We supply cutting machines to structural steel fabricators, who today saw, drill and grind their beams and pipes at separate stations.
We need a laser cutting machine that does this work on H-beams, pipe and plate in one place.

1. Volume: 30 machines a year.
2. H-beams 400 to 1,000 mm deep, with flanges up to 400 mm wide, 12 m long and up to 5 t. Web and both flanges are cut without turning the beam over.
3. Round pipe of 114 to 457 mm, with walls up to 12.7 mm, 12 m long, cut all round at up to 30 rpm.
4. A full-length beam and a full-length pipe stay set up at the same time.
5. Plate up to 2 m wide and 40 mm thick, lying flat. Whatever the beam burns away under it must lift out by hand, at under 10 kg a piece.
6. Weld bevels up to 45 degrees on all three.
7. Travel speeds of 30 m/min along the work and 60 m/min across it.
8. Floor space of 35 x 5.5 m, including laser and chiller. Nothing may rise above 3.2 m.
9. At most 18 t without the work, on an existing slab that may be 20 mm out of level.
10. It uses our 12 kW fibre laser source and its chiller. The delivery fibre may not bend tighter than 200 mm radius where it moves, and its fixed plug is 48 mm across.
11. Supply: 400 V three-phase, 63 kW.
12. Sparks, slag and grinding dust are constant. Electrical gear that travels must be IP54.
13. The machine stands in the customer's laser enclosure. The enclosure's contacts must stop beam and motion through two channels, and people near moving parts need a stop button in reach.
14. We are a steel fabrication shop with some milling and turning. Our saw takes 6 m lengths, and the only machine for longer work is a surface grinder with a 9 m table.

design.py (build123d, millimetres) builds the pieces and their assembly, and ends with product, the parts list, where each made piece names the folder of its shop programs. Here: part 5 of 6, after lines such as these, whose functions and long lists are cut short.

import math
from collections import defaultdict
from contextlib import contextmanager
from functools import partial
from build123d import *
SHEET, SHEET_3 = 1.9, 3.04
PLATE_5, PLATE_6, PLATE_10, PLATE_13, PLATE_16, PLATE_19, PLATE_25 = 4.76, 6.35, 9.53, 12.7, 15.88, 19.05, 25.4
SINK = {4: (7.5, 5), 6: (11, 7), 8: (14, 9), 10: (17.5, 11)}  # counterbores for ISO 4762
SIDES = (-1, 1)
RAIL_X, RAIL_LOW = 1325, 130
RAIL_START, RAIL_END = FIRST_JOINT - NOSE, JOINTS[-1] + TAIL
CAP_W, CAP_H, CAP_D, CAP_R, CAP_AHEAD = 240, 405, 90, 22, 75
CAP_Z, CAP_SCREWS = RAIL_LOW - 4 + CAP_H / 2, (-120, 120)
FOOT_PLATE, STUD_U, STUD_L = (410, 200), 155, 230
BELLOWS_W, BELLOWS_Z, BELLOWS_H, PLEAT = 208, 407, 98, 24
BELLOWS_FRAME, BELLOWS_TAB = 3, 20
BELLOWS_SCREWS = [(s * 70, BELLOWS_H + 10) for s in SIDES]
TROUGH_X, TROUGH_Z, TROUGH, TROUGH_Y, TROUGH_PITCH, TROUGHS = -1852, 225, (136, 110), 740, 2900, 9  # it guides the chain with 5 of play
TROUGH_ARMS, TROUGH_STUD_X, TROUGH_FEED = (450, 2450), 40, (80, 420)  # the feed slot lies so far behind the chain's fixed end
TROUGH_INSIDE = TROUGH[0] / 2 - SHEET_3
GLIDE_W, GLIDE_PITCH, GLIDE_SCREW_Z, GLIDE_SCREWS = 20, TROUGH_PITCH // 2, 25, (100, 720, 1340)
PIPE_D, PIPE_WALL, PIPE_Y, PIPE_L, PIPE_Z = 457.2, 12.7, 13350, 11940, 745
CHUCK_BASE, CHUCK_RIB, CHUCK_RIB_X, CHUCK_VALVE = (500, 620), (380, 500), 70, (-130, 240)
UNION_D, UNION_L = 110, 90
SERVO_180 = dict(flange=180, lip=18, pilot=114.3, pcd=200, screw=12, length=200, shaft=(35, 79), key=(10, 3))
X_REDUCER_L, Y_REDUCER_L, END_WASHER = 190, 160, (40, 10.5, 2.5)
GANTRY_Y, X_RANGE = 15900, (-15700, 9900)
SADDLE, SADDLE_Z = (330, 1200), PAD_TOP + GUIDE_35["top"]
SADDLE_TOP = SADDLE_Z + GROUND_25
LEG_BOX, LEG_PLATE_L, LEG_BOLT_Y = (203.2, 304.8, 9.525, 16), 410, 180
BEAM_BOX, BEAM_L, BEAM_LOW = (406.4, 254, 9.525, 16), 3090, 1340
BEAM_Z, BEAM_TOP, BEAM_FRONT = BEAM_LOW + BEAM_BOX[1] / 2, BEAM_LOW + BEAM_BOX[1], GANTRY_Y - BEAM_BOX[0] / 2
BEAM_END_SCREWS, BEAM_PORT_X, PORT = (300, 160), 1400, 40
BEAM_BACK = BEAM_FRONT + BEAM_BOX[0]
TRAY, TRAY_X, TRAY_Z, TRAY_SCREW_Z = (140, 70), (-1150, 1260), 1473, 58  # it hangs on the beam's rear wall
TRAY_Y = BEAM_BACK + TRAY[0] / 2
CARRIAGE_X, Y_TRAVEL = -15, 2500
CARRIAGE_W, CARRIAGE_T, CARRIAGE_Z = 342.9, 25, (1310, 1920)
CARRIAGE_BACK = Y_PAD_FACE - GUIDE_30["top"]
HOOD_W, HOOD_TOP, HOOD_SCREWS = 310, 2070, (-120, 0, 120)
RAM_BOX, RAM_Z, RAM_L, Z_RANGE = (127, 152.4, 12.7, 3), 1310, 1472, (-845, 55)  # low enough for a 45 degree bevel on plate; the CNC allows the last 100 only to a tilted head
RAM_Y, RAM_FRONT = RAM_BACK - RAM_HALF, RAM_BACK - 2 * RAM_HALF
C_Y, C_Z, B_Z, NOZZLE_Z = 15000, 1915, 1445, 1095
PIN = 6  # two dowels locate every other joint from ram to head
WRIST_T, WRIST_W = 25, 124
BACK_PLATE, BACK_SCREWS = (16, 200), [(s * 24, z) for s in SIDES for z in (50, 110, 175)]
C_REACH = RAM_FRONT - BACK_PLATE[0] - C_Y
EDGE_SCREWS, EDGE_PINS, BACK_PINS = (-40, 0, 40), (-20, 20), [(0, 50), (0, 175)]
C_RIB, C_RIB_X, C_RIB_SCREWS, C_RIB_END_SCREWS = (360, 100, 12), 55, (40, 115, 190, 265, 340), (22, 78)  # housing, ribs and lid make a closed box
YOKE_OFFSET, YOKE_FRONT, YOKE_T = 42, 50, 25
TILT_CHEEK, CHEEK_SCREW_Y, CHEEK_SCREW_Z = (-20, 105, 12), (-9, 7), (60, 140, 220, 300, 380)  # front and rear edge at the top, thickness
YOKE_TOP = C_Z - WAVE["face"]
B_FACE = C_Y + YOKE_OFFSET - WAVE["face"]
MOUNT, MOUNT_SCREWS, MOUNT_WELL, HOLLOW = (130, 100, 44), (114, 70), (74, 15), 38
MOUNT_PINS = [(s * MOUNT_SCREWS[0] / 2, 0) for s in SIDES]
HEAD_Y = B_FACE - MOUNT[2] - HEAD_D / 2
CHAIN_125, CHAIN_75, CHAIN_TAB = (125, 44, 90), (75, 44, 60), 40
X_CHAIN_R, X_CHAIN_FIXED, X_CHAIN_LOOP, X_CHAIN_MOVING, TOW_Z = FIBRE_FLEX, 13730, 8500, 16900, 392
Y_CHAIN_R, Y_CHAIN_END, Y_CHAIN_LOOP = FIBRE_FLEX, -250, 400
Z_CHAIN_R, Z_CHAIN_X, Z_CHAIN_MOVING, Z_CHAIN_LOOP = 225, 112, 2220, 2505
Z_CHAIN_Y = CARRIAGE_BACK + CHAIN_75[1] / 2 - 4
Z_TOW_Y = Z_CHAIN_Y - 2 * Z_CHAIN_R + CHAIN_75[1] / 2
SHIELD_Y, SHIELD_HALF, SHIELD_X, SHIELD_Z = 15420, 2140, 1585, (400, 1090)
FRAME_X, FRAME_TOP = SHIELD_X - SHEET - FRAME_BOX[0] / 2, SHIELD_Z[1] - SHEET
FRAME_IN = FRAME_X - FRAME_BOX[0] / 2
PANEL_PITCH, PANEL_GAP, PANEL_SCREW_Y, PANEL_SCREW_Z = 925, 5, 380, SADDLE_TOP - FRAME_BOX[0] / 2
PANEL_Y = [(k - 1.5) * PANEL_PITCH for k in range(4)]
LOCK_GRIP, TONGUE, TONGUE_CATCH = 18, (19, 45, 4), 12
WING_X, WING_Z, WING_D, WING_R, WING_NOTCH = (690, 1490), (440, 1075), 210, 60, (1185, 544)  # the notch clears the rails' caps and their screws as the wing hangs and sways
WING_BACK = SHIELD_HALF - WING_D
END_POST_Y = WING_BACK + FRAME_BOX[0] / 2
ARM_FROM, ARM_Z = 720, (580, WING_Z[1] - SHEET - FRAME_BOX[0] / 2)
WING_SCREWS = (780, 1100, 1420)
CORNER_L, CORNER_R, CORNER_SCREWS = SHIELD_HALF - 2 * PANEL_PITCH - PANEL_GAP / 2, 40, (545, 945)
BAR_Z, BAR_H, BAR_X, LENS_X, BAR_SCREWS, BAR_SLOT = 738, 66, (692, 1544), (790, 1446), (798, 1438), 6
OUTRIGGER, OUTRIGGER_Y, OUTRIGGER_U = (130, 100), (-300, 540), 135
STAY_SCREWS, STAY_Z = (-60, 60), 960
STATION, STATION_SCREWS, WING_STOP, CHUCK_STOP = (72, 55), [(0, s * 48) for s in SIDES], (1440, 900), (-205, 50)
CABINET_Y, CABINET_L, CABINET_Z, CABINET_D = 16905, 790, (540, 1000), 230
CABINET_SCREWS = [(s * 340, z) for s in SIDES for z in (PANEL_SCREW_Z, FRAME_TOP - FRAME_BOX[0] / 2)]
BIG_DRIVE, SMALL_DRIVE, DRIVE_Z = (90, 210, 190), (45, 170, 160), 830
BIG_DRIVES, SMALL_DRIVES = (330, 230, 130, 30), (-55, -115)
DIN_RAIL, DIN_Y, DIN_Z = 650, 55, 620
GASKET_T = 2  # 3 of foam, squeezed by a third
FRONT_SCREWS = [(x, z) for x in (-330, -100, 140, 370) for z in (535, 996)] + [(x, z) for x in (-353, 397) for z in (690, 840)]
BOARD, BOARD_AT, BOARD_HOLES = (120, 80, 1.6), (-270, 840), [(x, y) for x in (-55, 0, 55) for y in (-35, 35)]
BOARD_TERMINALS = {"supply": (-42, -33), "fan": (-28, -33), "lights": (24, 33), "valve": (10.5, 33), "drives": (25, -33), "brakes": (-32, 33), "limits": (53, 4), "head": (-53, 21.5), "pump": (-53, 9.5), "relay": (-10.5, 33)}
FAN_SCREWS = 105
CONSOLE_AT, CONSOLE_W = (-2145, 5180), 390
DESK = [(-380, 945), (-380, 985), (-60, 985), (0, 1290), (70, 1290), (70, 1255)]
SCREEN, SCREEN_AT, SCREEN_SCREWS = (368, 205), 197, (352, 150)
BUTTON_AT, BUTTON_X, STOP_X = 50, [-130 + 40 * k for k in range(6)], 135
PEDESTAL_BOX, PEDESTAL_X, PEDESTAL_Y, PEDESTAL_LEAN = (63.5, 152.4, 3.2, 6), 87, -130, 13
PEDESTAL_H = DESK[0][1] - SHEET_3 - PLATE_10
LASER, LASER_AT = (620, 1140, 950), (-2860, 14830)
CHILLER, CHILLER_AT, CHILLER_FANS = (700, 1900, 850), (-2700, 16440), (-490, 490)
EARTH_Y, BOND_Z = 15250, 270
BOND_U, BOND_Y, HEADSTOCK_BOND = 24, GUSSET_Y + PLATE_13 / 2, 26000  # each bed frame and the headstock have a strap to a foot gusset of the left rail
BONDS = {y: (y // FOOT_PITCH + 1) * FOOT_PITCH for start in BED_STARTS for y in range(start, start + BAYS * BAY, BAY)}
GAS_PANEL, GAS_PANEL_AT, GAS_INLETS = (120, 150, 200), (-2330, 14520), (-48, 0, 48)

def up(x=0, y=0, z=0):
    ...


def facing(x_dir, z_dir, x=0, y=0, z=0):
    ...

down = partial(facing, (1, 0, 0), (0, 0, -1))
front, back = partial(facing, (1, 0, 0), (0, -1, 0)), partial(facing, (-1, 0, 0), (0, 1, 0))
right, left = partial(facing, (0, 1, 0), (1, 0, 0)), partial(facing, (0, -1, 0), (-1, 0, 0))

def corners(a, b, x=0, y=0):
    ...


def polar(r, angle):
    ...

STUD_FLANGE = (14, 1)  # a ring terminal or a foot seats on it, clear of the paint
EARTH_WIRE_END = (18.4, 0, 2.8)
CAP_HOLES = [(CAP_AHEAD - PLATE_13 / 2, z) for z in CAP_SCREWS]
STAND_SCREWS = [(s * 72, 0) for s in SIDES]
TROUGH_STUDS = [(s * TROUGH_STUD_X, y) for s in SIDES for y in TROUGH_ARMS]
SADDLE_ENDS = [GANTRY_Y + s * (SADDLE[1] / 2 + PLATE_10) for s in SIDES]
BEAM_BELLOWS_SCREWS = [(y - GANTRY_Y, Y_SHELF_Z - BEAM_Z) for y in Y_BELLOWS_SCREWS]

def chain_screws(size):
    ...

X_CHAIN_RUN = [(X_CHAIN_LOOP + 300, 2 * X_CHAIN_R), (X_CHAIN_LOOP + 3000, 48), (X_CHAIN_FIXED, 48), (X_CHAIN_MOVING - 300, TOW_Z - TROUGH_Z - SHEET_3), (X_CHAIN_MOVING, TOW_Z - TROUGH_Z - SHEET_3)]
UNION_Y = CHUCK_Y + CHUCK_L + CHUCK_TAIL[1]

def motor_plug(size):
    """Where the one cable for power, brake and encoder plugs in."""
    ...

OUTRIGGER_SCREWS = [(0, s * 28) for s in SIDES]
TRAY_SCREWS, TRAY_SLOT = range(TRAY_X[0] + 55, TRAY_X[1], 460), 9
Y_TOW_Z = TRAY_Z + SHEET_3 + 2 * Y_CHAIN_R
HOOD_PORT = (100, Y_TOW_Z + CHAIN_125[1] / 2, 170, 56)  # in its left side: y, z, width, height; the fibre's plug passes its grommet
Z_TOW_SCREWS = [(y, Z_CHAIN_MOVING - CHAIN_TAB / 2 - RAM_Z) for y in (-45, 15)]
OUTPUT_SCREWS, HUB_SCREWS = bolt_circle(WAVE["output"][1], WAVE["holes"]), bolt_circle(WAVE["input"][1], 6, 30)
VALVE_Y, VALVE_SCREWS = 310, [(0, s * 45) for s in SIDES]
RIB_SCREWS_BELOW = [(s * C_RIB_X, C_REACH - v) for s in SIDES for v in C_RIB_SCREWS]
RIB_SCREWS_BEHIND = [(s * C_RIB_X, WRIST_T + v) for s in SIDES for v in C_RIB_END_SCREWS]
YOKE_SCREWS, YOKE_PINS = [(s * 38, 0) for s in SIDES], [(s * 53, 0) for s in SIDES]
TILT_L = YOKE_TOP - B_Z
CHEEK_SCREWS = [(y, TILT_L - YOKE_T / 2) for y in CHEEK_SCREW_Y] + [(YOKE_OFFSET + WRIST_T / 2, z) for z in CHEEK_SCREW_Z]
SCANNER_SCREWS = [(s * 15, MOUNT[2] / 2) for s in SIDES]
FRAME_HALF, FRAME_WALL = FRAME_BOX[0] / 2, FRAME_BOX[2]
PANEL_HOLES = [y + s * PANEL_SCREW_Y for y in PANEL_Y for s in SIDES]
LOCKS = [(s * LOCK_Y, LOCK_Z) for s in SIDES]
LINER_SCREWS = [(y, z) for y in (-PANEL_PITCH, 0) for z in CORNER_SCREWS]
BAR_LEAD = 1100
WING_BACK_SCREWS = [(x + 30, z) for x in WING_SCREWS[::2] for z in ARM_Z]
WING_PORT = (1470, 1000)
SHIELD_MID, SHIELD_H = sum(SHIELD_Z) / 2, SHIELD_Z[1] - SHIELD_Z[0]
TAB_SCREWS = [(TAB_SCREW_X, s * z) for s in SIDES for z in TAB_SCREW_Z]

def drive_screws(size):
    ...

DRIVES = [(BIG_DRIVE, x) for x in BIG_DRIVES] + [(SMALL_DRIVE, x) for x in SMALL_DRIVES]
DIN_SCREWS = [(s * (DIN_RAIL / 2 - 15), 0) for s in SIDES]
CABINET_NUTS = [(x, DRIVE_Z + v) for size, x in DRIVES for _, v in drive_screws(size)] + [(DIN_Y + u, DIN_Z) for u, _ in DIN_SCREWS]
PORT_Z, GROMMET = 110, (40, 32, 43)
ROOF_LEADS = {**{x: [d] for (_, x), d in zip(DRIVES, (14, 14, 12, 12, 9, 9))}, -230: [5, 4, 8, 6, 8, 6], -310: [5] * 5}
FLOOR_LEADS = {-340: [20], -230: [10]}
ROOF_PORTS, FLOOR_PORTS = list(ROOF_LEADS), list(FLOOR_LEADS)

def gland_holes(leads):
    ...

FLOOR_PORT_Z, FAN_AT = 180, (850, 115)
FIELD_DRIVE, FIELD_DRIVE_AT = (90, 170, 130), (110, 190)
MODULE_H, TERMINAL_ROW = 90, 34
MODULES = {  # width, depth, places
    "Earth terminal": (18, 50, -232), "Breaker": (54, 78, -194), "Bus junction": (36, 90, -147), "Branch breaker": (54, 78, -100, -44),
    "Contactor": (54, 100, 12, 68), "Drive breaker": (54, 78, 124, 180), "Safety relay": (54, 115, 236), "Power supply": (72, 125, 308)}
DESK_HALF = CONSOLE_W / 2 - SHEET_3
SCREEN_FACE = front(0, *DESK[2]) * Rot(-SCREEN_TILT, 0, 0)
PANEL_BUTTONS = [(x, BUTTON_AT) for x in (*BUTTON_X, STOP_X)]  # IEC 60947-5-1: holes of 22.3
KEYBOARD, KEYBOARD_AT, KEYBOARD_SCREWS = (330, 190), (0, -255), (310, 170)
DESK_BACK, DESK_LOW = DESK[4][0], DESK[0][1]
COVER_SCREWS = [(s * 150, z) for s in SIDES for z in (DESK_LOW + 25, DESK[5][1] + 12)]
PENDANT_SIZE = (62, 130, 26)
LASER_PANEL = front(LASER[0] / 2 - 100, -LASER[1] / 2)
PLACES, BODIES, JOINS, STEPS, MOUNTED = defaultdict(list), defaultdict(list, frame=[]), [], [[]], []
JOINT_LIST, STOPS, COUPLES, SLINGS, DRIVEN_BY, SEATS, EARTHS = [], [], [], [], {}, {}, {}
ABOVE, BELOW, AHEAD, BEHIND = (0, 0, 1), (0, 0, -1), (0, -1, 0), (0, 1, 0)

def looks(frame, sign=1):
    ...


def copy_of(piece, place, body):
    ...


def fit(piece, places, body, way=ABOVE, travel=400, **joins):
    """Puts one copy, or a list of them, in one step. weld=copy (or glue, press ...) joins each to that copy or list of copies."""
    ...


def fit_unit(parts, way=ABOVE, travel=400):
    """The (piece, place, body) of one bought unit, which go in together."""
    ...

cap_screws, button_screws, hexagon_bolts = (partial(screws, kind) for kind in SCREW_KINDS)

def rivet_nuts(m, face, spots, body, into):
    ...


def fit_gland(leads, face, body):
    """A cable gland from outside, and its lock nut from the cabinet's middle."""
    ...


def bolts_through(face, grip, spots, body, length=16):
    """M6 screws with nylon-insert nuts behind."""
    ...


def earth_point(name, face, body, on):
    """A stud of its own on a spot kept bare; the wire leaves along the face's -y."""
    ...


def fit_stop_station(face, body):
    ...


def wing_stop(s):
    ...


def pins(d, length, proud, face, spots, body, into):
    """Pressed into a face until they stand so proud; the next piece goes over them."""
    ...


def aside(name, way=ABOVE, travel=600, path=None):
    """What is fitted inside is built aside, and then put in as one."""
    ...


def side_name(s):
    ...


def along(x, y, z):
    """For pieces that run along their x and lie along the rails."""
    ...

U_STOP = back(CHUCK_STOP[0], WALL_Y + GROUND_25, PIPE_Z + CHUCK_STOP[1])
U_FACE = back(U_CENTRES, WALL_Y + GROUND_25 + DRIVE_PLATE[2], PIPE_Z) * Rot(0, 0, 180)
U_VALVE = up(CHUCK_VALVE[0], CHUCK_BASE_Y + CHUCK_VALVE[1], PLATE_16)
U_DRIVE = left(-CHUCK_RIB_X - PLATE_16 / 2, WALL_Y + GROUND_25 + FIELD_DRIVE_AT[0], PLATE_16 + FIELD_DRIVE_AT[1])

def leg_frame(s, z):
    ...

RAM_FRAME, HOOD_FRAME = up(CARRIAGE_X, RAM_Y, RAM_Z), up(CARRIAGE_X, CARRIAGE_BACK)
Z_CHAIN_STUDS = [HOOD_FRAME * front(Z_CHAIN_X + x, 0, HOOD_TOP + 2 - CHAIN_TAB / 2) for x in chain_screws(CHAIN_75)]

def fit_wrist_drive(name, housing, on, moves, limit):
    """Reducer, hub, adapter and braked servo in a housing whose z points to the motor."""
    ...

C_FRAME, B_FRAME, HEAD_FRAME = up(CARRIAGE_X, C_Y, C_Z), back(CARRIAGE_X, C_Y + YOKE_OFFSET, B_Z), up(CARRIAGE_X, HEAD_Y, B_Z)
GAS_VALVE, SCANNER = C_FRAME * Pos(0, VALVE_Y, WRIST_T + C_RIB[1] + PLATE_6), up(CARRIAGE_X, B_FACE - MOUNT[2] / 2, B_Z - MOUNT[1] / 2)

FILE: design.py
def build_wrist():
    on_ram = back(CARRIAGE_X, RAM_FRONT, C_Z)
    with aside("turn joint", AHEAD):
        housing = fit("Turn housing", C_FRAME, "ram")
        pins(PIN, 24, 12, C_FRAME * back(0, C_REACH, WRIST_T / 2), [(x, 0) for x in EDGE_PINS], "ram", housing)
        fit_wrist_drive("C", C_FRAME, "ram", "yoke", 180)
        fit("Wrist rib", [C_FRAME * left(s * C_RIB_X + C_RIB[2] / 2, C_REACH, WRIST_T) for s in SIDES], "ram")
        cap_screws(6, 30, C_FRAME * Rot(0, 180, 0) * Pos(0, 0, -SINK[6][1]), RIB_SCREWS_BELOW, "ram")
        base = fit("Wrist back plate", on_ram * Pos(0, 0, -BACK_PLATE[0]), "ram", BEHIND)
        pins(PIN, 24, 10, on_ram, BACK_PINS, "ram", base)
        cap_screws(8, 25, on_ram * Pos(0, WRIST_T / 2, -SINK[8][1]), [(x, 0) for x in EDGE_SCREWS], "ram")
        cap_screws(6, 20, on_ram * Pos(0, 0, -SINK[6][1]), RIB_SCREWS_BEHIND, "ram")
    cap_screws(8, 30, front(CARRIAGE_X, RAM_FRONT - BACK_PLATE[0], C_Z), BACK_SCREWS, "ram")
    lid = C_FRAME * Pos(0, 0, WRIST_T + C_RIB[1])
    fit("Wrist lid", lid, "ram", (1, 0, 0), 200)
    cap_screws(6, 16, lid * Pos(0, 0, PLATE_6), RIB_SCREWS_BELOW, "ram")
    fit("Gas valve", GAS_VALVE, "ram")
    cap_screws(5, 16, GAS_VALVE * Pos(0, 0, 6), VALVE_SCREWS, "ram")
    with aside("yoke top", BELOW, 200):
        top = fit("Yoke top", up(CARRIAGE_X, C_Y, YOKE_TOP - YOKE_T), "yoke")
        pins(PIN, 24, 12, B_FRAME * Pos(0, TILT_L - YOKE_T / 2), YOKE_PINS, "yoke", top)
    cap_screws(4, 25, down(CARRIAGE_X, C_Y, YOKE_TOP - YOKE_T + SINK[4][1]), OUTPUT_SCREWS, "yoke")
    with aside("tilt joint", path=[[0, 20, 0], [600, 0, 0]]):
        fit("Tilt housing", B_FRAME, "yoke")
        fit_wrist_drive("B", B_FRAME, "yoke", "head", 135)
    cap_screws(10, 30, B_FRAME * Pos(0, TILT_L - YOKE_T / 2, WRIST_T - SINK[10][1]), YOKE_SCREWS, "yoke")
    for s, side in zip(SIDES, (left, right)):
        t = TILT_CHEEK[2]
        fit("Tilt cheek", right(CARRIAGE_X + s * (WRIST_W + t) / 2 - t / 2, C_Y, B_Z), "yoke", (s, 0, 0), 100)
        cap_screws(8, 25, side(CARRIAGE_X + s * (WRIST_W / 2 + t), C_Y, B_Z), [(s * y, z) for y, z in CHEEK_SCREWS], "yoke")
    mount = front(CARRIAGE_X, B_FACE, B_Z)
    with aside("head mount", AHEAD, 400):
        flange = fit("Head mount", mount, "head")
        pins(PIN, 16, 6, mount * Pos(0, 0, MOUNT[2]), MOUNT_PINS, "head", flange)
    cap_screws(4, 20, mount * Pos(0, 0, MOUNT_WELL[1]), OUTPUT_SCREWS, "head")
    fit("Line scanner", SCANNER, "head", BELOW, 150)
    cap_screws(5, 12, SCANNER * down(z=-5), [(x, 0) for x, _ in SCANNER_SCREWS], "head")
    tip = up(CARRIAGE_X, HEAD_Y, NOZZLE_Z)
    fit_unit([("Cutting head", HEAD_FRAME, "head"), ("Ceramic ring", tip * Pos(0, 0, 17), "head"), ("Nozzle", tip, "head")], AHEAD)
    cap_screws(6, 20, mount * Pos(0, 0, MOUNT[2] + 8), corners(*MOUNT_SCREWS), "head")


def shield_frame(s):
    return up(0, SHIELD_Y) * Rot(0, 0, 90 - 90 * s)


def corner_frame(e):
    """A corner post's place on its shield; the one at +y stands on its head."""
    return up(0, e * SHIELD_HALF, SHIELD_MID) * Rot(90 + 90 * e, 0, 0)


def build_shield_frames():
    for s in SIDES:
        at = shield_frame(s)
        with aside(f"{side_name(s)} shield frame", path=[[3 * s, 0, 0], [0, 0, 40], [1200 * s, 0, 0]]):
            low = fit("Shield rail", at * back(FRAME_X, 0, SADDLE_TOP - FRAME_HALF), "gantry")
            uprights = fit("Shield upright", [at * up(FRAME_X, y) for y in (-END_POST_Y, -PANEL_PITCH, 0, PANEL_PITCH, END_POST_Y)], "gantry", weld=low)
            top = fit("Shield rail", at * back(FRAME_X, 0, FRAME_TOP - FRAME_HALF), "gantry", weld=uprights)
            seats = [(right(FRAME_X + FRAME_HALF), [(y, PANEL_SCREW_Z) for y in PANEL_HOLES], low), (up(FRAME_X, 0, FRAME_TOP), [(0, y) for y in PANEL_HOLES], top)]
            seats += [(left(FRAME_IN, k * PANEL_PITCH), [(0, z) for z in CORNER_SCREWS], uprights[2 + k]) for k in (-s, 0)]
            for e, upright in zip(SIDES, uprights[::4]):
                arms = fit("Wing arm", [at * right(0, e * END_POST_Y, z) for z in ARM_Z], "gantry", (-s, 0, 0), weld=upright)
                tab = fit("Corner tab", at * corner_frame(e), "gantry", (0, e * s, 0), weld=upright)
                seats.append((corner_frame(e) * front(0, SHEET), TAB_SCREWS, tab))
                seats += [(right(FRAME_X + FRAME_HALF, e * END_POST_Y), [(0, z) for z in CORNER_SCREWS], upright), (up(0, e * END_POST_Y, ARM_Z[1] + FRAME_HALF), [(x, 0) for x in WING_SCREWS], arms[1])]
                seats += [((back if e < 0 else front)(0, e * WING_BACK), [(e * x, z) for x, z in WING_BACK_SCREWS[k::2]], arm) for k, arm in enumerate(arms)]
            fit("Lock keeper", [at * right(SHIELD_X - LOCK_GRIP, s * PANEL_Y[3] + y, SADDLE_TOP) for y, _ in LOCKS], "gantry", travel=100, weld=low)
            feet = [up(s * (RAIL_X + OUTRIGGER_U), GANTRY_Y + y, SADDLE_TOP) * Rot(0, 0, 90 - 90 * s) for y in OUTRIGGER_Y]
            fit("Outrigger", feet, "gantry", (-s, 0, 0), weld=low)
            fit("Shield stay", up(0, GANTRY_Y) * Rot(0, 0, 90 - 90 * s), "gantry", (-s, 0, 0), weld=top)
            if s < 0:
                fit("X tow arm", up(0, X_CHAIN_MOVING), "gantry", BELOW, weld=low)
                seats += [(left(FRAME_IN, SHIELD_Y - CABINET_Y), CABINET_SCREWS[k::2], rail) for k, rail in enumerate((low, top))]
            for face, spots, tube in seats:
                rivet_nuts(6, at * face, spots, "gantry", tube)
            fit("Spark liner", right(s * (FRAME_IN - SHEET_3 / 2) - SHEET_3 / 2, SHIELD_Y), "gantry", ABOVE, 1400)
            button_screws(6, 16, at * left(FRAME_IN - SHEET_3), [(-s * y, z) for y, z in LINER_SCREWS], "gantry")
        for foot in feet:
            cap_screws(10, 30, foot * Pos(0, 0, PLATE_10), OUTRIGGER_SCREWS, "gantry")
        cap_screws(8, 16, leg_frame(s, STAY_Z) * right(LEG_BOX[0] / 2 + PLATE_5), [(y, 0) for y in STAY_SCREWS], "gantry")


CABINET_FRAME = left(CABINET_D - FRAME_IN, CABINET_Y)


def build_cabinet():
    at, out = CABINET_FRAME, looks(CABINET_FRAME)
    with aside("drive cabinet", path=[[0, 16, 0], [60, 0, 0], [0, 0, 900]]):
        box = fit("Cabinet", at, "gantry")
        walls = [at * right(e * (CABINET_L + SHEET_3) / 2 - SHEET_3 / 2) for e in SIDES]
        ends = [fit("Cabinet end", wall, "gantry", (0, -e, 0), weld=box) for e, wall in zip(SIDES, walls)]
        fit("Cabinet front", at * Pos(0, 0, CABINET_D), "gantry", out, weld=[box, *ends])
        earth_point("cabinet", at * Pos(-305, DIN_Z + 65), "gantry", box)
        earth_point("cabinet strap", at * Pos(-330, DIN_Z + 120), "gantry", box)
        earth_point("cabinet outside", walls[1] * Pos(CABINET_Z[1] - 45, 25, SHEET_3), "gantry", ends[1])
        rivet_nuts(5, at, CABINET_NUTS, "gantry", box)
        for x, leads in ROOF_LEADS.items():
            fit_gland(leads, at * back(x, CABINET_Z[1], PORT_Z), "gantry")
        for x, leads in FLOOR_LEADS.items():
            fit_gland(leads, at * front(x, CABINET_Z[0], FLOOR_PORT_Z), "gantry")
        for piece, side, e, end in zip(("Cabinet fan", "Outlet filter"), (left, right), SIDES, ends):
            vent = at * side(e * (CABINET_L / 2 + SHEET_3), *FAN_AT)
            rivet_nuts(4, vent, corners(FAN_SCREWS, FAN_SCREWS), "gantry", end)
            fit(piece, vent, "gantry", looks(vent), 60)
            button_screws(4, 35, vent * Pos(0, 0, 25), corners(FAN_SCREWS, FAN_SCREWS), "gantry")
        with aside("switchgear", out, 300):
            rail = fit("Din rail", at * Pos(DIN_Y, DIN_Z), "gantry")
            for piece, (_, _, *places) in MODULES.items():
                for x in places:
                    fit(piece, at * Pos(x, DIN_Z), "gantry", AHEAD, 500, clamp=rail)
        button_screws(5, 12, at * Pos(DIN_Y, DIN_Z, 1), DIN_SCREWS, "gantry")
        for piece, size, places in (("Large drive", BIG_DRIVE, BIG_DRIVES), ("Small drive", SMALL_DRIVE, SMALL_DRIVES)):
            fit(piece, [at * Pos(x, DRIVE_Z) for x in places], "gantry", out, 300)
            cap_screws(5, 14, at * Pos(0, DRIVE_Z, 3), [(x, v) for x in places for _, v in drive_screws(size)], "gantry", 300)
        posts = [(BOARD_AT[0] + x, BOARD_AT[1] + y) for x, y in BOARD_HOLES]
        fit("Standoff", [at * Pos(x, y) for x, y in posts], "gantry", out, 300)
        fit("Interface board", at * Pos(*BOARD_AT, 10), "gantry", out, 300)
        button_screws(3, 6, at * Pos(0, 0, 10 + BOARD[2]), posts, "gantry")
        lid = at * Pos(0, 0, CABINET_D + PLATE_5 + GASKET_T)
        with aside("cabinet cover", out, 100):
            cover = fit("Cabinet cover", lid, "gantry")
            earth_point("cover", lid * Pos(-310, DIN_Z + 120) * Rot(0, 180, 0), "gantry", cover)
            fit("Cover gasket", lid * Pos(0, 0, -GASKET_T), "gantry", looks(at, -1), 60, glue=cover)
        button_screws(5, 8, lid * Pos(0, 0, SHEET), FRONT_SCREWS, "gantry")
    button_screws(6, 16, at * Pos(0, 0, CABINET_D - SHEET_3) * Rot(0, 180, 0), CABINET_SCREWS, "gantry")


X_CHAIN_FRAME = left(TROUGH_X, X_CHAIN_FIXED, TROUGH_Z + SHEET_3 + CHAIN_125[1] / 2)
Y_CHAIN_FRAME = front(Y_CHAIN_END, TRAY_Y, TRAY_Z + SHEET_3 + CHAIN_125[1] / 2)
Z_CHAIN_FRAME = facing((0, 0, 1), (1, 0, 0), CARRIAGE_X + Z_CHAIN_X, Z_CHAIN_Y, HOOD_TOP + 2)


def build_trough():
    starts = [TROUGH_Y + k * TROUGH_PITCH for k in range(TROUGHS)]
    MOUNTED.extend(fit("Trough stand", [up(TROUGH_X, y + v) for y in starts for v in TROUGH_ARMS], "frame"))
    for y in starts:
        with aside(f"trough at {y}"):
            trough = fit("Trough", up(TROUGH_X, y, TROUGH_Z), "frame")
            fit("Clinch stud", [down(TROUGH_X + u, y + v, TROUGH_Z + SHEET_3) for u, v in TROUGH_STUDS], "frame", travel=30, press=trough)
    fit("Nylon insert nut", [down(TROUGH_X + u, y + v, TROUGH_Z - PLATE_5) for y in starts for u, v in TROUGH_STUDS], "frame", BELOW, 25)
    bars = [y + v for y in starts for v in (0, GLIDE_PITCH) if y + v > X_CHAIN_FIXED]
    for s, wall in zip(SIDES, (left, right)):
        fit("Glide bar", [up(TROUGH_X + s * (TROUGH_INSIDE - GLIDE_W / 2), y, TROUGH_Z + SHEET_3) for y in bars], "frame")
        button_screws(6, 16, wall(TROUGH_X + s * TROUGH[0] / 2, 0, TROUGH_Z + GLIDE_SCREW_Z), [(s * (y + v), 0) for y in bars for v in GLIDE_SCREWS], "frame")


def build_chains():
    across = [(x, 0) for x in chain_screws(CHAIN_125)]
    name = copy_of("X chain", X_CHAIN_FRAME, "gantry")
    STEPS[-1].append({"put": [name], "path": [[0, 0, 200], [-300, 0, 0]]})
    SLINGS.append([name, "frame", "gantry"])
    bolts_through(up(TROUGH_X, X_CHAIN_FIXED + CHAIN_TAB / 2, TROUGH_Z + SHEET_3 + 4), 4 + SHEET_3, across, "frame")
    bolts_through(up(TROUGH_X, X_CHAIN_MOVING + CHAIN_TAB / 2, TOW_Z + 4), 4 + PLATE_5, across, "gantry", 18)
    fit("Chain tray", up(0, TRAY_Y, TRAY_Z), "gantry", BEHIND)
    button_screws(6, 12, back(0, BEAM_BACK + SHEET_3, TRAY_Z + TRAY_SCREW_Z), [(-x, 0) for x in TRAY_SCREWS], "gantry")
    name = copy_of("Y chain", Y_CHAIN_FRAME, "carriage")
    STEPS[-1].append({"put": [name], "path": [[0, 0, 80], [0, 400, 0]]})
    SLINGS.append([name, "gantry", "carriage"])
    bolts_through(along(Y_CHAIN_END - CHAIN_TAB / 2, TRAY_Y, TRAY_Z + SHEET_3 + 4), 4 + SHEET_3, across, "gantry")
    bolts_through(along(Y_CHAIN_END - CHAIN_TAB / 2, TRAY_Y, Y_TOW_Z + 4), 4 + PLATE_5, across, "carriage", 18)
    fit("Z tow arm", RAM_FRAME, "ram", (1, 0, 0))
    button_screws(6, 16, RAM_FRAME * right(RAM_BOX[0] / 2 + PLATE_5), Z_TOW_SCREWS, "ram")
    name = copy_of("Z chain", Z_CHAIN_FRAME, "carriage")
    STEPS[-1].append({"put": [name], "path": [[0, -16, 0], [400, 0, 0]]})
    SLINGS.append([name, "ram", "carriage"])
    across = [(x, -CHAIN_TAB / 2) for x in chain_screws(CHAIN_75)]
    fit("Nylon insert nut", [anchor * Pos(0, 0, 4) for anchor in Z_CHAIN_STUDS], "carriage", AHEAD, 25)
    bolts_through(front(CARRIAGE_X + Z_CHAIN_X, Z_TOW_Y - 4, Z_CHAIN_MOVING), 4 + PLATE_5, across, "ram", 18)


def fit_bellows(piece, start, length, spots, bodies, fixed, moving, way):
    """Its two end frames are screwed to the two bodies."""
    SLINGS.append([fit(piece, start, moving, way, 200), fixed, moving])
    button_screws(6, 12, start * Pos(0, 0, BELLOWS_FRAME), spots, bodies[0])
    button_screws(6, 12, start * Pos(0, 0, length - BELLOWS_FRAME) * Rot(0, 180, 0), [(-x, y) for x, y in spots], bodies[1])

def build_bellows():
    for s in SIDES:
        x = s * RAIL_X
        fit_bellows("Front bellows", back(x, RAIL_START, BELLOWS_Z), SADDLE_ENDS[0] - RAIL_START, BELLOWS_SCREWS, ("frame", "gantry"), "frame", "gantry", ABOVE)
        fit_bellows("Rear bellows", back(x, SADDLE_ENDS[1], BELLOWS_Z), RAIL_END - SADDLE_ENDS[1], BELLOWS_SCREWS, ("gantry", "frame"), "frame", "gantry", ABOVE)
        for end, y, turn in (("front", RAIL_START - CAP_AHEAD, 0), ("rear", RAIL_END + CAP_AHEAD, 180)):
            at = up(x, y, CAP_Z) * Rot(0, 0, turn)
            with aside(f"{side_name(s)} {end} cap", looks(at * front()), 200):
                shell = fit("Cap shell", at, "frame")
                for e in SIDES:  # TIG
                    fit("Cap side", at * right(e * (CAP_W - SHEET) / 2 - SHEET / 2), "frame", looks(at * right(), e), weld=shell)
                fit("Bump strip", at * front(), "frame", looks(at * front()), glue=shell)
            button_screws(5, 12, at * right(CAP_W / 2), CAP_HOLES, "frame")
            button_screws(5, 12, at * left(-CAP_W / 2), [(-y, z) for y, z in CAP_HOLES], "frame")
    run = (BEAM_L - CARRIAGE_W) / 2
    fit_bellows("Left bellows", right(-BEAM_L / 2, GANTRY_Y, BEAM_Z), run + CARRIAGE_X, BEAM_BELLOWS_SCREWS, ("gantry", "carriage"), "gantry", "carriage", ABOVE)
    fit_bellows("Right bellows", right(CARRIAGE_X + CARRIAGE_W / 2, GANTRY_Y, BEAM_Z), run - CARRIAGE_X, BEAM_BELLOWS_SCREWS, ("carriage", "gantry"), "gantry", "carriage", ABOVE)


def build_shield_skins():
    for s in SIDES:
        at, out = shield_frame(s), (s, 0, 0)
        wall = at * Pos(SHIELD_X, 0)
        for e in SIDES:  # e = -1 is the end at the shield's own -y
            end, way = f"{side_name(s)} {'front' if e * s < 0 else 'rear'}", (0, e * s, 0)
            face, behind = at * (front if e < 0 else back)(0, e * SHIELD_HALF), at * (back if e < 0 else front)(0, e * (SHIELD_HALF - SHEET))
            wing = at * up(0, e * SHIELD_HALF) * Rot(0, 0, 90 + 90 * e)
            with aside(f"{end} corner"):
                upright = at * corner_frame(e)
                post = fit("Corner post", upright, "gantry")
                fit("Corner lid", upright * Pos(0, 0, -e * (SHIELD_H + SHEET) / 2 - SHEET / 2), "gantry", weld=post)
            button_screws(6, 16, wall * right(), [(e * END_POST_Y, z) for z in CORNER_SCREWS], "gantry")
            button_screws(6, 16, upright * front(), TAB_SCREWS, "gantry")
            with aside(f"{end} wing", way):
                skin = fit("Right wing" if e < 0 else "Left wing", wing, "gantry")
                fit("Wing cheek", wing * right(-e * (WING_X[0] + PLATE_5 / 2) - PLATE_5 / 2), "gantry", (-s, 0, 0), weld=skin)
                if e * s > 0:
                    fit("Weld stud", [wing_stop(s) * Pos(x, z, -STUD_FLANGE[1]) for x, z in STATION_SCREWS], "gantry", way, 30, weld=skin)
                    fit_stop_station(wing_stop(s), "gantry")
                    fit("Nylon insert nut", [wing_stop(s) * Pos(x, z, SHEET_3) for x, z in STATION_SCREWS], "gantry", way, 30)
                bar = wing * Pos(-e * sum(BAR_SCREWS) / 2, 0)
                JOINS.append([*fit_unit([("Light bar", bar, "gantry"), ("Light bar lens", bar, "gantry")], way, 60), "glue"])  # the lens comes bonded in
                button_screws(4, 8, behind, [(e * x, BAR_Z) for x in BAR_SCREWS], "gantry")
            button_screws(6, 16, at * up(0, e * END_POST_Y, WING_Z[1]), [(x, 0) for x in WING_SCREWS], "gantry")
            closing = at * front(0, e * (WING_BACK - SHEET / 2) + SHEET / 2)
            wing_back = fit("Wing back", closing, "gantry", ABOVE, 800)
            fit("Small grommet", closing * Pos(*WING_PORT), "gantry", (0, -e * s, 0), 20, snap=wing_back)
            button_screws(6, 16, behind * Pos(0, 0, WING_D), [(e * x, z) for x, z in WING_BACK_SCREWS], "gantry")
        fit("Side panel", [wall * Pos(0, s * y) for y in PANEL_Y[:3]], "gantry", out, 120)
        door = wall * Pos(0, s * PANEL_Y[3])
        with aside(f"{side_name(s)} door", path=[[0, 0, TONGUE_CATCH + 3], [120 * s, 0, 0]]):
            fit("Service door", door, "gantry")
            fit("Door lock", [door * right() * Pos(y, z) for y, z in LOCKS], "gantry", out, 40)
            fit("Panel nut", [door * left(-SHEET) * Pos(y, z) for y, z in LOCKS], "gantry", (-s, 0, 0), 80)
            fit("Lock tongue", [door * left(-LOCK_GRIP) * Pos(y, z) for y, z in LOCKS], "gantry", (-s, 0, 0), 40)
            button_screws(6, 10, door * left(-LOCK_GRIP - TONGUE[2]), LOCKS, "gantry")
        button_screws(6, 16, wall * right(), [(y, PANEL_SCREW_Z) for y in PANEL_HOLES], "gantry")
        button_screws(6, 16, at * up(FRAME_X, 0, SHIELD_Z[1]), [(0, y) for y in PANEL_HOLES[:2] + PANEL_HOLES[6:]], "gantry")
        fit("Fin", wall, "gantry", out, 120)
        button_screws(6, 18, at * up(FRAME_X, 0, SHIELD_Z[1] + SHEET_3), [(0, y) for y in PANEL_HOLES[2:6]], "gantry")


CONSOLE = up(*CONSOLE_AT)
PEDESTAL_FOOT = PEDESTAL_Y + PEDESTAL_H * math.tan(math.radians(PEDESTAL_LEAN))
PEDESTAL = CONSOLE * up(0, PEDESTAL_FOOT, PLATE_10) * Rot(PEDESTAL_LEAN, 0, 0)
HOLDER = PEDESTAL * right(PEDESTAL_X + PEDESTAL_BOX[0] / 2, -30, 590)


def build_console():
    face = CONSOLE * SCREEN_FACE
    inside = face * Rot(0, 180, 0) * Pos(0, 0, SHEET)
    with aside("console", (-1, 0, 0)):
        base = fit("Console base", CONSOLE * Pos(0, -30), "frame")
        tubes = fit("Pedestal tube", [PEDESTAL * Pos(s * PEDESTAL_X, 0) for s in SIDES], "frame", weld=base)
        for v in SIDES:
            fit("Pedestal web", PEDESTAL * front(0, v * 48), "frame", looks(PEDESTAL * back(), v), 100, weld=tubes)
        fit("Pendant cradle", HOLDER, "frame", (1, 0, 0), 100, weld=tubes[1])
        floor = fit("Desk floor", CONSOLE, "frame", weld=tubes)
        shell = fit("Desk shell", CONSOLE, "frame", weld=floor)
        for s in SIDES:
            fit("Desk side", CONSOLE * right(s * (DESK_HALF + SHEET_3 / 2) - SHEET_3 / 2), "frame", (s, 0, 0), weld=[shell, floor])
        fit("Grommet", CONSOLE * up(0, PEDESTAL_Y, DESK_LOW - SHEET_3), "frame", ABOVE, 20, snap=floor)
        fit("Screen", face * Pos(0, SCREEN_AT), "frame", looks(face))
        button_screws(4, 8, inside, corners(*SCREEN_SCREWS, 0, SCREEN_AT), "frame")
        fit("Button plate", face, "frame", looks(face))
        fit("Push button", [face * Pos(x, BUTTON_AT, SHEET) for x in BUTTON_X], "frame", looks(face))
        fit("Stop button", face * Pos(STOP_X, BUTTON_AT, SHEET), "frame", looks(face))
        fit("Panel nut", [inside * Pos(-x, y) for x, y in PANEL_BUTTONS], "frame", looks(inside), 60)
        deck = CONSOLE * up(*KEYBOARD_AT, DESK[1][1])
        rivet_nuts(4, deck, corners(*KEYBOARD_SCREWS), "frame", shell)
        for k, wall in enumerate((floor, shell)):
            rivet_nuts(4, CONSOLE * back(0, DESK_BACK), COVER_SCREWS[k::2], "frame", wall)
        fit("Keyboard", deck, "frame")
        button_screws(4, 22, deck * Pos(0, 0, 12), corners(*KEYBOARD_SCREWS), "frame")
        fit("Desk cover", CONSOLE * back(0, DESK_BACK), "frame", BEHIND)
        button_screws(4, 12, CONSOLE * back(0, DESK_BACK + SHEET), COVER_SCREWS, "frame")
        with aside("pendant", path=[looks(PEDESTAL, 20), [600, 0, 0]]):
            pendant, _ = fit_unit([("Pendant", HOLDER, "frame"), ("Pendant stop", HOLDER * Pos(0, -30), "frame")])
            fit("Pendant magnet", HOLDER, "frame", (-1, 0, 0), 40, glue=pendant, magnet=tubes[1])
    MOUNTED.append(base)  # it only stands on the floor, and tips at 21 degrees


GAS_FRAME = up(*GAS_PANEL_AT, TROUGH_Z)
CHILLER_PORTS = [front(CHILLER_AT[0] + x, CHILLER_AT[1] - CHILLER[1] / 2, z) for x, z in ((200, 660), (200, 520), (285, 520))]


def build_floor_units():
    MOUNTED.append(fit("Trough stand", up(*GAS_PANEL_AT), "frame"))
    fit("Gas panel", GAS_FRAME, "frame")
    bolts_through(GAS_FRAME * Pos(0, 0, SHEET_3), SHEET_3 + PLATE_5, STAND_SCREWS, "frame")
    at, (w, l, h) = up(*LASER_AT), LASER
    parts = [("Laser source", at), ("Laser fan", at * up(0, -60, h)), ("Beacon", at * up(w / 2 - 65, 90 - l / 2, h)), ("Laser display", at * LASER_PANEL * Pos(0, h - 125))]
    parts += [("Laser switch", at * LASER_PANEL * Pos(x, h - z)) for x, z in ((0, 230), (-48, 300), (48, 300))]
    MOUNTED.append(fit_unit([(*part, "frame") for part in parts], travel=1300)[0])
    at = up(*CHILLER_AT)
    parts = [("Chiller", at), *(("Chiller fan", at * up(0, y, CHILLER[2])) for y in CHILLER_FANS), *(("Chiller valve", port) for port in CHILLER_PORTS)]
    MOUNTED.append(fit_unit([(*part, "frame") for part in parts], travel=1300)[0])


# ================================================================ cables and hoses
CABLES, BEND = [], 3.3  # bend radius in diameters
FIBRE_LOOP, FIBRE_LOOP_Z = (320, -245), (100, 585)  # where the fibre's loop rises, from the head's axis; its lowest and highest run
FLOOR_RUN, RISER_X, UNDER_SHIELD, DUCT_Z = 16, (-FRAME_IN - RAIL_X - SADDLE[0] / 2) / 2, 376, 1075
LASER_SIDE = LASER_AT[0] + LASER[0] / 2
ROOF_X = CABINET_D - FRAME_IN - PORT_Z


def on(body, *points, frame=Location()):
    return [(body, (frame * Pos(*p)).position) for p in points]


def cable(d, *legs, finish="black rubber", radius=0, loop=0):
    """Through the corners of its legs, each corner rounded; loop is the radius of the last four."""
    route = [corner for leg in legs for corner in leg]
    ways = [(b - a).normalized() for (_, a), (_, b) in zip(route, route[1:])]
    through = [(*route[0], ways[0])]
    for k, ((body, p), before, after) in enumerate(zip(route[1:], ways, ways[1:]), 1):
        reach = max(BEND * d, radius, loop * (k >= len(ways) - 4)) * math.tan(math.radians(before.get_angle(after)) / 2)
        for q, way in ((p - before * reach, before), (p + after * reach, after)) if reach > d / 2 else ((p, (before + after).normalized()),):
            if (q - through[-1][1]).dot(way) > 1:
                through.append((body, q, way))
    if (route[-1][1] - through[-1][1]).dot(ways[-1]) < 1:
        through.pop()
    through.append((*route[-1], ways[-1]))
    CABLES.append({"d": d, "finish": finish, "through": [[body, [round(v, 2) for v in p], [round(v, 4) for v in way]] for body, p, way in through]})


def in_chain(frame, bodies, loop, r, rest, lane, layer=0):
    """The way along a hairpin; lane is across the chain, layer toward the inside of its bend."""
    turn = [(loop + u, r + v) for u, v in (polar(r - layer, a) for a in range(-90, 91, 15))]
    return on(bodies[0], *[(x, y, lane) for x, y in [(0, layer), (loop - 40, layer), *turn]], frame=frame) + on(bodies[1], *[(x, y - layer, lane) for x, y in [(loop - 40, 2 * r), *rest]], frame=frame)


def to_floor(x, y, z=180):
    """Out of the right side of a unit, and down."""
    return on("frame", (x, y, z), (x + 60, y, z), (x + 190, y, FLOOR_RUN))


def from_gas_panel(y):
    return to_floor(*(GAS_FRAME * Pos(GAS_PANEL[0] / 2, y, 40)).position)


def to_gantry(lane, start=None):
    """From the laser source's distribution panel or another start, up through the trough's floor and along the X chain."""
    start = start or to_floor(LASER_SIDE, LASER_AT[1] - 160 + lane)
    x, y, z = TROUGH_X + lane, start[-1][1].Y, X_CHAIN_FRAME.position.Z
    floor = start + on("frame", (x, y, FLOOR_RUN), (x, X_CHAIN_FIXED + 440, FLOOR_RUN), (x, X_CHAIN_FIXED + 180, z))
    run = [Vector(X_CHAIN_FIXED - y, z) for y, z in X_CHAIN_RUN]
    steps = [tuple(p + (q - p).normalized() * gap)[:2] for a, b in zip(run, run[1:]) for p, q, gap in ((a, b, 20), (a, b, 60), (b, a, 60), (b, a, 20))]
    return floor + in_chain(X_CHAIN_FRAME, ("frame", "gantry"), X_CHAIN_FIXED - X_CHAIN_LOOP, X_CHAIN_R, steps, -lane)


def under_shield(lane, y, z, start=None):
    """On from the tow arm, and in under the shield's skirt."""
    return to_gantry(lane, start) + on("gantry", (TROUGH_X + lane, y, TOW_Z + CHAIN_125[1] / 2), (-SHIELD_X - 52, y, z))


def in_cabinet(*points):
    return on("gantry", *points, frame=CABINET_FRAME)


def terminal(module, side, pole=0, copy=0):
    w, d, *places = MODULES[module]
    return places[copy] - w / 2 + 9 + 18 * pole, DIN_Z + side * TERMINAL_ROW, d - 25


def on_board(name, shift=0):
    x, y = BOARD_TERMINALS[name]
    return BOARD_AT[0] + x + shift, BOARD_AT[1] + y, 10 + BOARD[2]


def raised(point, depth):
    return *point[:2], depth


def jumper(d, a, b, depth, finish="black rubber"):
    cable(d, in_cabinet(a, raised(a, depth), raised(b, depth), b), finish=finish)


def from_drive(k, x):
    """From a drive's motor socket through the cabinet's roof, and forward along the shield in the lane x."""
    size, place = DRIVES[k]
    return in_cabinet((place, DRIVE_Z + size[1] / 2 + 8, PORT_Z), (place, DUCT_Z, PORT_Z)) + on("gantry", (x, CABINET_Y - place - 70, DUCT_Z))


def through_roof(start, port, spot, x, depth=None):
    """From a terminal, at a depth if it passes the switchgear, out through one hole of a gland and to the lane x."""
    u, v = gland_holes(ROOF_LEADS[port])[spot]
    way = [raised(start, depth), (port - u, start[1], depth)] if depth else [raised(start, PORT_Z + v)]
    inside = in_cabinet(start, *way, *[(port - u, z, PORT_Z + v) for z in (CABINET_Z[1] - 50, CABINET_Z[1] - 20, DUCT_Z - 20)])
    return inside + on("gantry", (x, CABINET_Y - port + u, DUCT_Z - 20))


def from_board(name, shift, port, spot, x):
    return through_roof(on_board(name, shift), port, spot, x)


def to_carriage(feed, lane):
    """Up behind the left leg, into the tray and along the Y chain."""
    x, _, z = feed[-1][1]
    y, top = TRAY_Y + 80 + lane, Y_CHAIN_FRAME.position.Z
    riser = on("gantry", (x, y, z), (x, y, top), (TRAY_X[0] - 60, TRAY_Y + lane, top), (TRAY_X[0], TRAY_Y + lane, top))
    return feed + riser + in_chain(Y_CHAIN_FRAME, ("gantry", "carriage"), Y_CHAIN_LOOP - Y_CHAIN_END, Y_CHAIN_R, [(0, 2 * Y_CHAIN_R)], -lane)


def into_hood(lane, y):
    x, z = Y_CHAIN_END - CHAIN_TAB - 75 - lane / 2, HOOD_PORT[1]
    return on("carriage", (x, TRAY_Y + lane, z), (x + 90, y, z))


def to_ram(feed, lane, z_lane, layer):
    """On through the hood, ahead of the Y motor, and along the Z chain."""
    y, z, x = CARRIAGE_BACK + 52 - lane / 3, HOOD_PORT[1], CARRIAGE_X + Z_CHAIN_X + z_lane
    hood = into_hood(lane, y) + on("carriage", (CARRIAGE_X - 100, y, z), (x, Z_CHAIN_Y - layer, z))
    start = Z_CHAIN_FRAME.position.Z
    return to_carriage(feed, lane) + hood + in_chain(Z_CHAIN_FRAME, ("carriage", "ram"), Z_CHAIN_LOOP - start, Z_CHAIN_R, [(Z_CHAIN_MOVING - start, 2 * Z_CHAIN_R)], z_lane, layer)


def drop(route, z):
    """The route, and on straight down to a height."""
    body, (x, y, _) = route[-1]
    return route + on(body, (x, y, z))


def across_beam(feed, u, v):
    """Through the crossbeam's ports to the right side."""
    (x, _, z), y = feed[-1][1], BEAM_BACK + 60
    port, level = BEAM_PORT_X + u, BEAM_Z + v
    return feed + on("gantry", (x, y, z), (-port, y, level - 150), (-port, y, level), (-port, BEAM_BACK - 70, level), (port, BEAM_BACK - 70, level), (port, y, level))


def to_light_bar(s, e):
    """Through a wing's back to its light bar; s and e are the side and the end."""
    (x, z), y = WING_PORT, SHIELD_Y + e * (SHIELD_HALF - 60)
    return on("gantry", (s * x, SHIELD_Y + e * (WING_BACK - 30), z), (s * x, y, z), (s * BAR_LEAD, y, BAR_Z), (s * BAR_LEAD, SHIELD_Y + e * SHIELD_HALF, BAR_Z))


def to_plug(body, flange, size, reach, *before):
    """The last corners to a motor's plug; before: offsets from the corner ahead of it."""
    plug, corner = ((flange * Pos(*motor_plug(size)) * Pos(-k, 0)).position for k in (0, reach))
    return [(body, p) for p in (*(corner + offset for offset in before), corner, plug)]


def to_station(body, face, below):
    """Up into a stop station's gland, from so far below it."""
    side, h = STATION
    return on(body, (side / 3, -below, h / 2), (side / 3, -side / 2 - 12, h / 2), frame=face)


SERVO_CABLE, HOSE, EARTH_WIRE, BUS = "#e0701c rubber", "#2f6fc0 rubber", "#7fb23a rubber", "#3c9a48 rubber"


def wire_floor():
    desk = SCREEN_FACE * Pos(0, SCREEN_AT, -40)
    for d, source, u in ((8, desk * Pos(0, -60), -6), (6, SCREEN_FACE * Pos(STOP_X, BUTTON_AT, SHEET - 40), 6)):  # fieldbus with 24 V; stop circuit
        x, y = CONSOLE_AT[0] + u, LASER_AT[1] - 440 + u
        cable(d, on("frame", (0, 0, 0), (0, 0, -30), frame=CONSOLE * source), on("frame", (u, -10, DESK_LOW + 27), (u, PEDESTAL_Y, DESK_LOW + 27), (u, PEDESTAL_Y, DESK_LOW - 40), (u, PEDESTAL_FOOT, 20), (u, 300, 20), frame=CONSOLE),
              on("frame", (x, CONSOLE_AT[1] + 400, d), (x, CONSOLE_AT[1] + 440, d), (x, y, d), (LASER_SIDE + 60, y, d), (LASER_SIDE + 60, y, 180), (LASER_SIDE, y, 180)))
    cable(4, on("frame", (*KEYBOARD_AT, DESK[1][1]), (*KEYBOARD_AT, DESK_LOW + 14), (-60, 50, DESK_LOW + 14), frame=CONSOLE), on("frame", (-60, -60, -24), (-60, -60, 0), frame=CONSOLE * desk))
    for x in BUTTON_X:
        cable(3, on("frame", (x, BUTTON_AT, SHEET - 30), (x, BUTTON_AT, -55), (x, SCREEN_AT - 80, -55), (x, SCREEN_AT - 80, -40), frame=CONSOLE * SCREEN_FACE))
    # The pendant's lead hangs down the pedestal and rises inside it; its stop lies in series with the desk's
    side = PEDESTAL_X + PEDESTAL_BOX[0] / 2 + PENDANT_SIZE[2] / 2
    cable(6, on("frame", *[(PENDANT_SIZE[0] / 2 + u, -40, PENDANT_SIZE[2] / 2) for u in (0, 30)], frame=HOLDER),
          on("frame", (side, 220, 34), (0, 220, 34), (0, PEDESTAL_FOOT + 9, 34), (0, PEDESTAL_Y + 9, DESK_LOW - 40), (0, PEDESTAL_Y + 9, DESK_LOW + 18), (0, 20, DESK_LOW + 18), frame=CONSOLE),
          on("frame", (0, -6, -25), (0, -6, 0), frame=CONSOLE * SCREEN_FACE * Pos(STOP_X, BUTTON_AT, SHEET - 40)))
    x, y, z = (GAS_FRAME * Pos(0, GAS_PANEL[1] / 2, 100)).position
    cable(6, on("frame", (LASER_SIDE, y + 50, z), (x, y + 50, z), (x, y, z)))  # the gas panel's two solenoids
    y = CHILLER_AT[1] - CHILLER[1] / 2
    for z, finish in ((130, "black rubber"), (180, HOSE), (230, HOSE)):  # the chiller's mains, water out and water back
        cable(25, on("frame", (LASER_SIDE + 100, y, z), (LASER_SIDE + 100, y - 240, z), (LASER_SIDE, y - 240, z)), finish=finish)
    for z in (270, 290):  # the second circuit, which goes on to the head in the fibre's sleeve
        cable(10, on("frame", (LASER_SIDE + 100, y, z), (LASER_SIDE + 100, y - 240, z), (LASER_SIDE, y - 240, z)), finish=HOSE)
    # From the foundation's ducts: mains, 5 x 35 mm2, and oxygen, nitrogen and air
    cable(34, on("frame", (LASER_SIDE + 130, LASER_AT[1] + 40, 0), (LASER_SIDE + 130, LASER_AT[1] + 40, 180), (LASER_SIDE, LASER_AT[1] + 40, 180)))
    for v in GAS_INLETS:
        cable(12, on("frame", (-GAS_PANEL[0], v, -TROUGH_Z), (-GAS_PANEL[0], v, 40), (-GAS_PANEL[0] / 2, v, 40), frame=GAS_FRAME), finish=HOSE)

    def to_headstock(start, x, y):
        return start + on("frame", (x, start[-1][1].Y, FLOOR_RUN), (x, y, FLOOR_RUN), (-700, y, FLOOR_RUN), (-660, y, FLOOR_RUN))

    socket = FIELD_DRIVE[2] + 10
    cable(16, to_headstock(to_floor(LASER_SIDE, LASER_AT[1] + 140), TROUGH_X - 200, U_DRIVE.position.Y), on("frame", (0, -30, socket + 100), (0, -30, socket), frame=U_DRIVE))
    cable(10, to_headstock(from_gas_panel(40), TROUGH_X - 170, U_DRIVE.position.Y + 25), on("frame", (-300, 0, 30), (-28, 0, 30), frame=U_VALVE), finish=HOSE)
    cable(14, on("frame", (0, FIELD_DRIVE[1] / 2 + 8, PORT_Z), (0, 170, PORT_Z), frame=U_DRIVE),
          to_plug("frame", U_FACE * Pos(0, 0, X_REDUCER_L), SERVO_180, 45, (-250, 0, -370), (0, 0, -370)), finish=SERVO_CABLE)
    cable(5, on("frame", (0, 5, socket), (0, 5, socket + 30), frame=U_DRIVE), on("frame", (-118, 0, 195), (0, 0, 195), (0, 0, 125), frame=U_VALVE))
    cable(6, on("frame", (0, -10, socket), (0, -10, socket + 60), frame=U_DRIVE), to_station("frame", U_STOP, 400))
    for k, y in enumerate((UNION_Y + 25, UNION_Y + 60)):  # jaws shut, jaws open
        top = PIPE_Z + UNION_D / 2 + 16
        cable(8, on("frame", (-28, 30 * k - 15, 65), (-90, 30 * k - 15, 65), frame=U_VALVE), on("frame", (CHUCK_VALVE[0] - 90, y, top + 40), (0, y, top + 40), (0, y, top)), finish=HOSE)


def wire_cabinet():
    for d, lane, port, end in ((20, -9, FLOOR_PORTS[0], terminal("Breaker", -1, 1)), (10, -30, FLOOR_PORTS[1], terminal("Safety relay", -1))):  # mains; stop circuit and fieldbus
        cable(d, under_shield(lane, CABINET_Y - port, UNDER_SHIELD), in_cabinet((port, UNDER_SHIELD, FLOOR_PORT_Z), (port, end[1] + 36, FLOOR_PORT_Z), raised(end, FLOOR_PORT_Z), raised(end, end[2] + 5)))
    for pole in range(3):  # single cores of 6 mm2, as far as the branch breakers
        jumper(5, terminal("Breaker", 1, pole), terminal("Contactor", 1, pole), 105 + 7 * pole)
        jumper(5, terminal("Contactor", -1, pole), terminal("Contactor", -1, pole, 1), 105 + 7 * pole)
        jumper(5, terminal("Breaker", 1, pole), terminal("Branch breaker", 1, pole), 84 + 7 * pole)
        jumper(5, terminal("Contactor", 1, pole, 1), terminal("Branch breaker", -1, pole, 1), 140 + 7 * pole)
        jumper(5, terminal("Contactor", 1, pole, 1), terminal("Drive breaker", -1, pole), 115 + 7 * pole)
        jumper(5, terminal("Drive breaker", -1, pole), terminal("Drive breaker", -1, pole, 1), 84 + 7 * pole)
    jumper(8, terminal("Branch breaker", -1, 1), terminal("Power supply", -1, 3), 165)  # 4 x 1.5 mm2
    x, y, _ = terminal("Breaker", -1, 1)
    earth = terminal("Earth terminal", -1)
    cable(5, in_cabinet((x - 10, y, 90), raised(earth, 90), earth), finish=EARTH_WIRE)  # the mains cable's earth core
    for copy in range(2):  # coils
        jumper(3, terminal("Safety relay", 1, 1), terminal("Contactor", 1, 2, copy), 130 + 4 * copy)
    sockets = [(x, DRIVE_Z, size[2] + 10) for size, x in DRIVES]
    for k, (size, x) in enumerate(DRIVES):  # 4 x 2.5 mm2 behind a C20, 4 x 1.5 mm2 behind the C10
        d, start = (10, terminal("Drive breaker", 1, 1 + (k < 2), 1 - k % 2)) if size == BIG_DRIVE else (8, terminal("Branch breaker", 1, 2 * (k < 5), 1))
        cable(d, in_cabinet(start, raised(start, 205), (x - 15, start[1] + 25, 205), (x - 15, start[1] + 25, 140), (x - 15, DRIVE_Z - size[1] / 2, 140)))
    for a, b in zip(sockets, sockets[1:]):  # fieldbus and safe torque off, from drive to drive
        jumper(5, (a[0], a[1] - 40, a[2]), b, 218, BUS)
    jumper(5, terminal("Safety relay", 1), sockets[0], 225, BUS)
    jumper(5, (sockets[-1][0], DRIVE_Z - 60, sockets[-1][2]), terminal("Bus junction", -1, 1), 195, BUS)  # and on to the head and the gas valve
    for k, name in enumerate(("head", "valve")):  # the 24 V of the junction's two ports
        jumper(4, on_board(name), terminal("Bus junction", -1), 125 + 6 * k)
    jumper(4, on_board("relay"), terminal("Safety relay", 1, 2), 211)  # brakes and gas valve: 24 V out through two instant contacts, and back
    jumper(5, on_board("drives"), (sockets[-1][0], DRIVE_Z - 40, sockets[-1][2]), 200)
    jumper(5, terminal("Power supply", 1), on_board("supply"), 215)
    for k, (size, x) in enumerate(DRIVES[3:]):  # each brake's pair joins its motor's cable at the plug
        start, plug = on_board("brakes", 10 * k - 10), (x - 12, DRIVE_Z + size[1] / 2 + 4, PORT_Z)
        cable(3, in_cabinet(start, raised(start, 85), (start[0], plug[1], 85), (x - 35, plug[1], 85), (x - 35, plug[1], PORT_Z), plug))
    jumper(3, terminal("Power supply", -1), terminal("Safety relay", -1, 1), 135)
    cable(3, in_cabinet(on_board("fan"), raised(on_board("fan"), FAN_AT[1]), (20 - CABINET_L / 2, *FAN_AT), (-CABINET_L / 2 - SHEET_3, *FAN_AT)))


def wire_earths():
    """One wire to a terminal, and none under the slats."""
    def lead(name, body="frame"):
        end, _, r = EARTH_WIRE_END
        return on(body, (end, 0, r), (end + 40, 0, r), frame=EARTHS[name])

    rail, headstock, terminal_end = drop(lead("rails"), FLOOR_RUN), lead("headstock"), terminal("Earth terminal", 1)
    strap = lead(("rail", HEADSTOCK_BOND))
    beside_feet = on("frame", *[(-RAIL_X - FOOT_PLATE[0] / 2 - 40, v, FLOOR_RUN) for v in (EARTH_Y + 30, rail[-1][1].Y)])
    routes = [to_floor(LASER_SIDE, EARTH_Y + 30, 100) + beside_feet + rail[::-1],
              *(lead(("rail", y)) + lead(("bed", y))[::-1] for y in BONDS.values()),
              strap + [("frame", strap[-1][1] + (150, 0, 0)), ("frame", headstock[-1][1] - (200, 0, 0))] + headstock[::-1],
              in_cabinet(terminal_end, raised(terminal_end, 55), (terminal_end[0] - 50, DIN_Z, 55)) + lead("cabinet", "gantry")[::-1],
              lead("cabinet strap", "gantry") + lead("cover", "gantry")[::-1],
              lead("cabinet outside", "gantry") + lead("leg", "gantry")[::-1]]
    for route in routes:
        cable(5, route, finish=EARTH_WIRE)
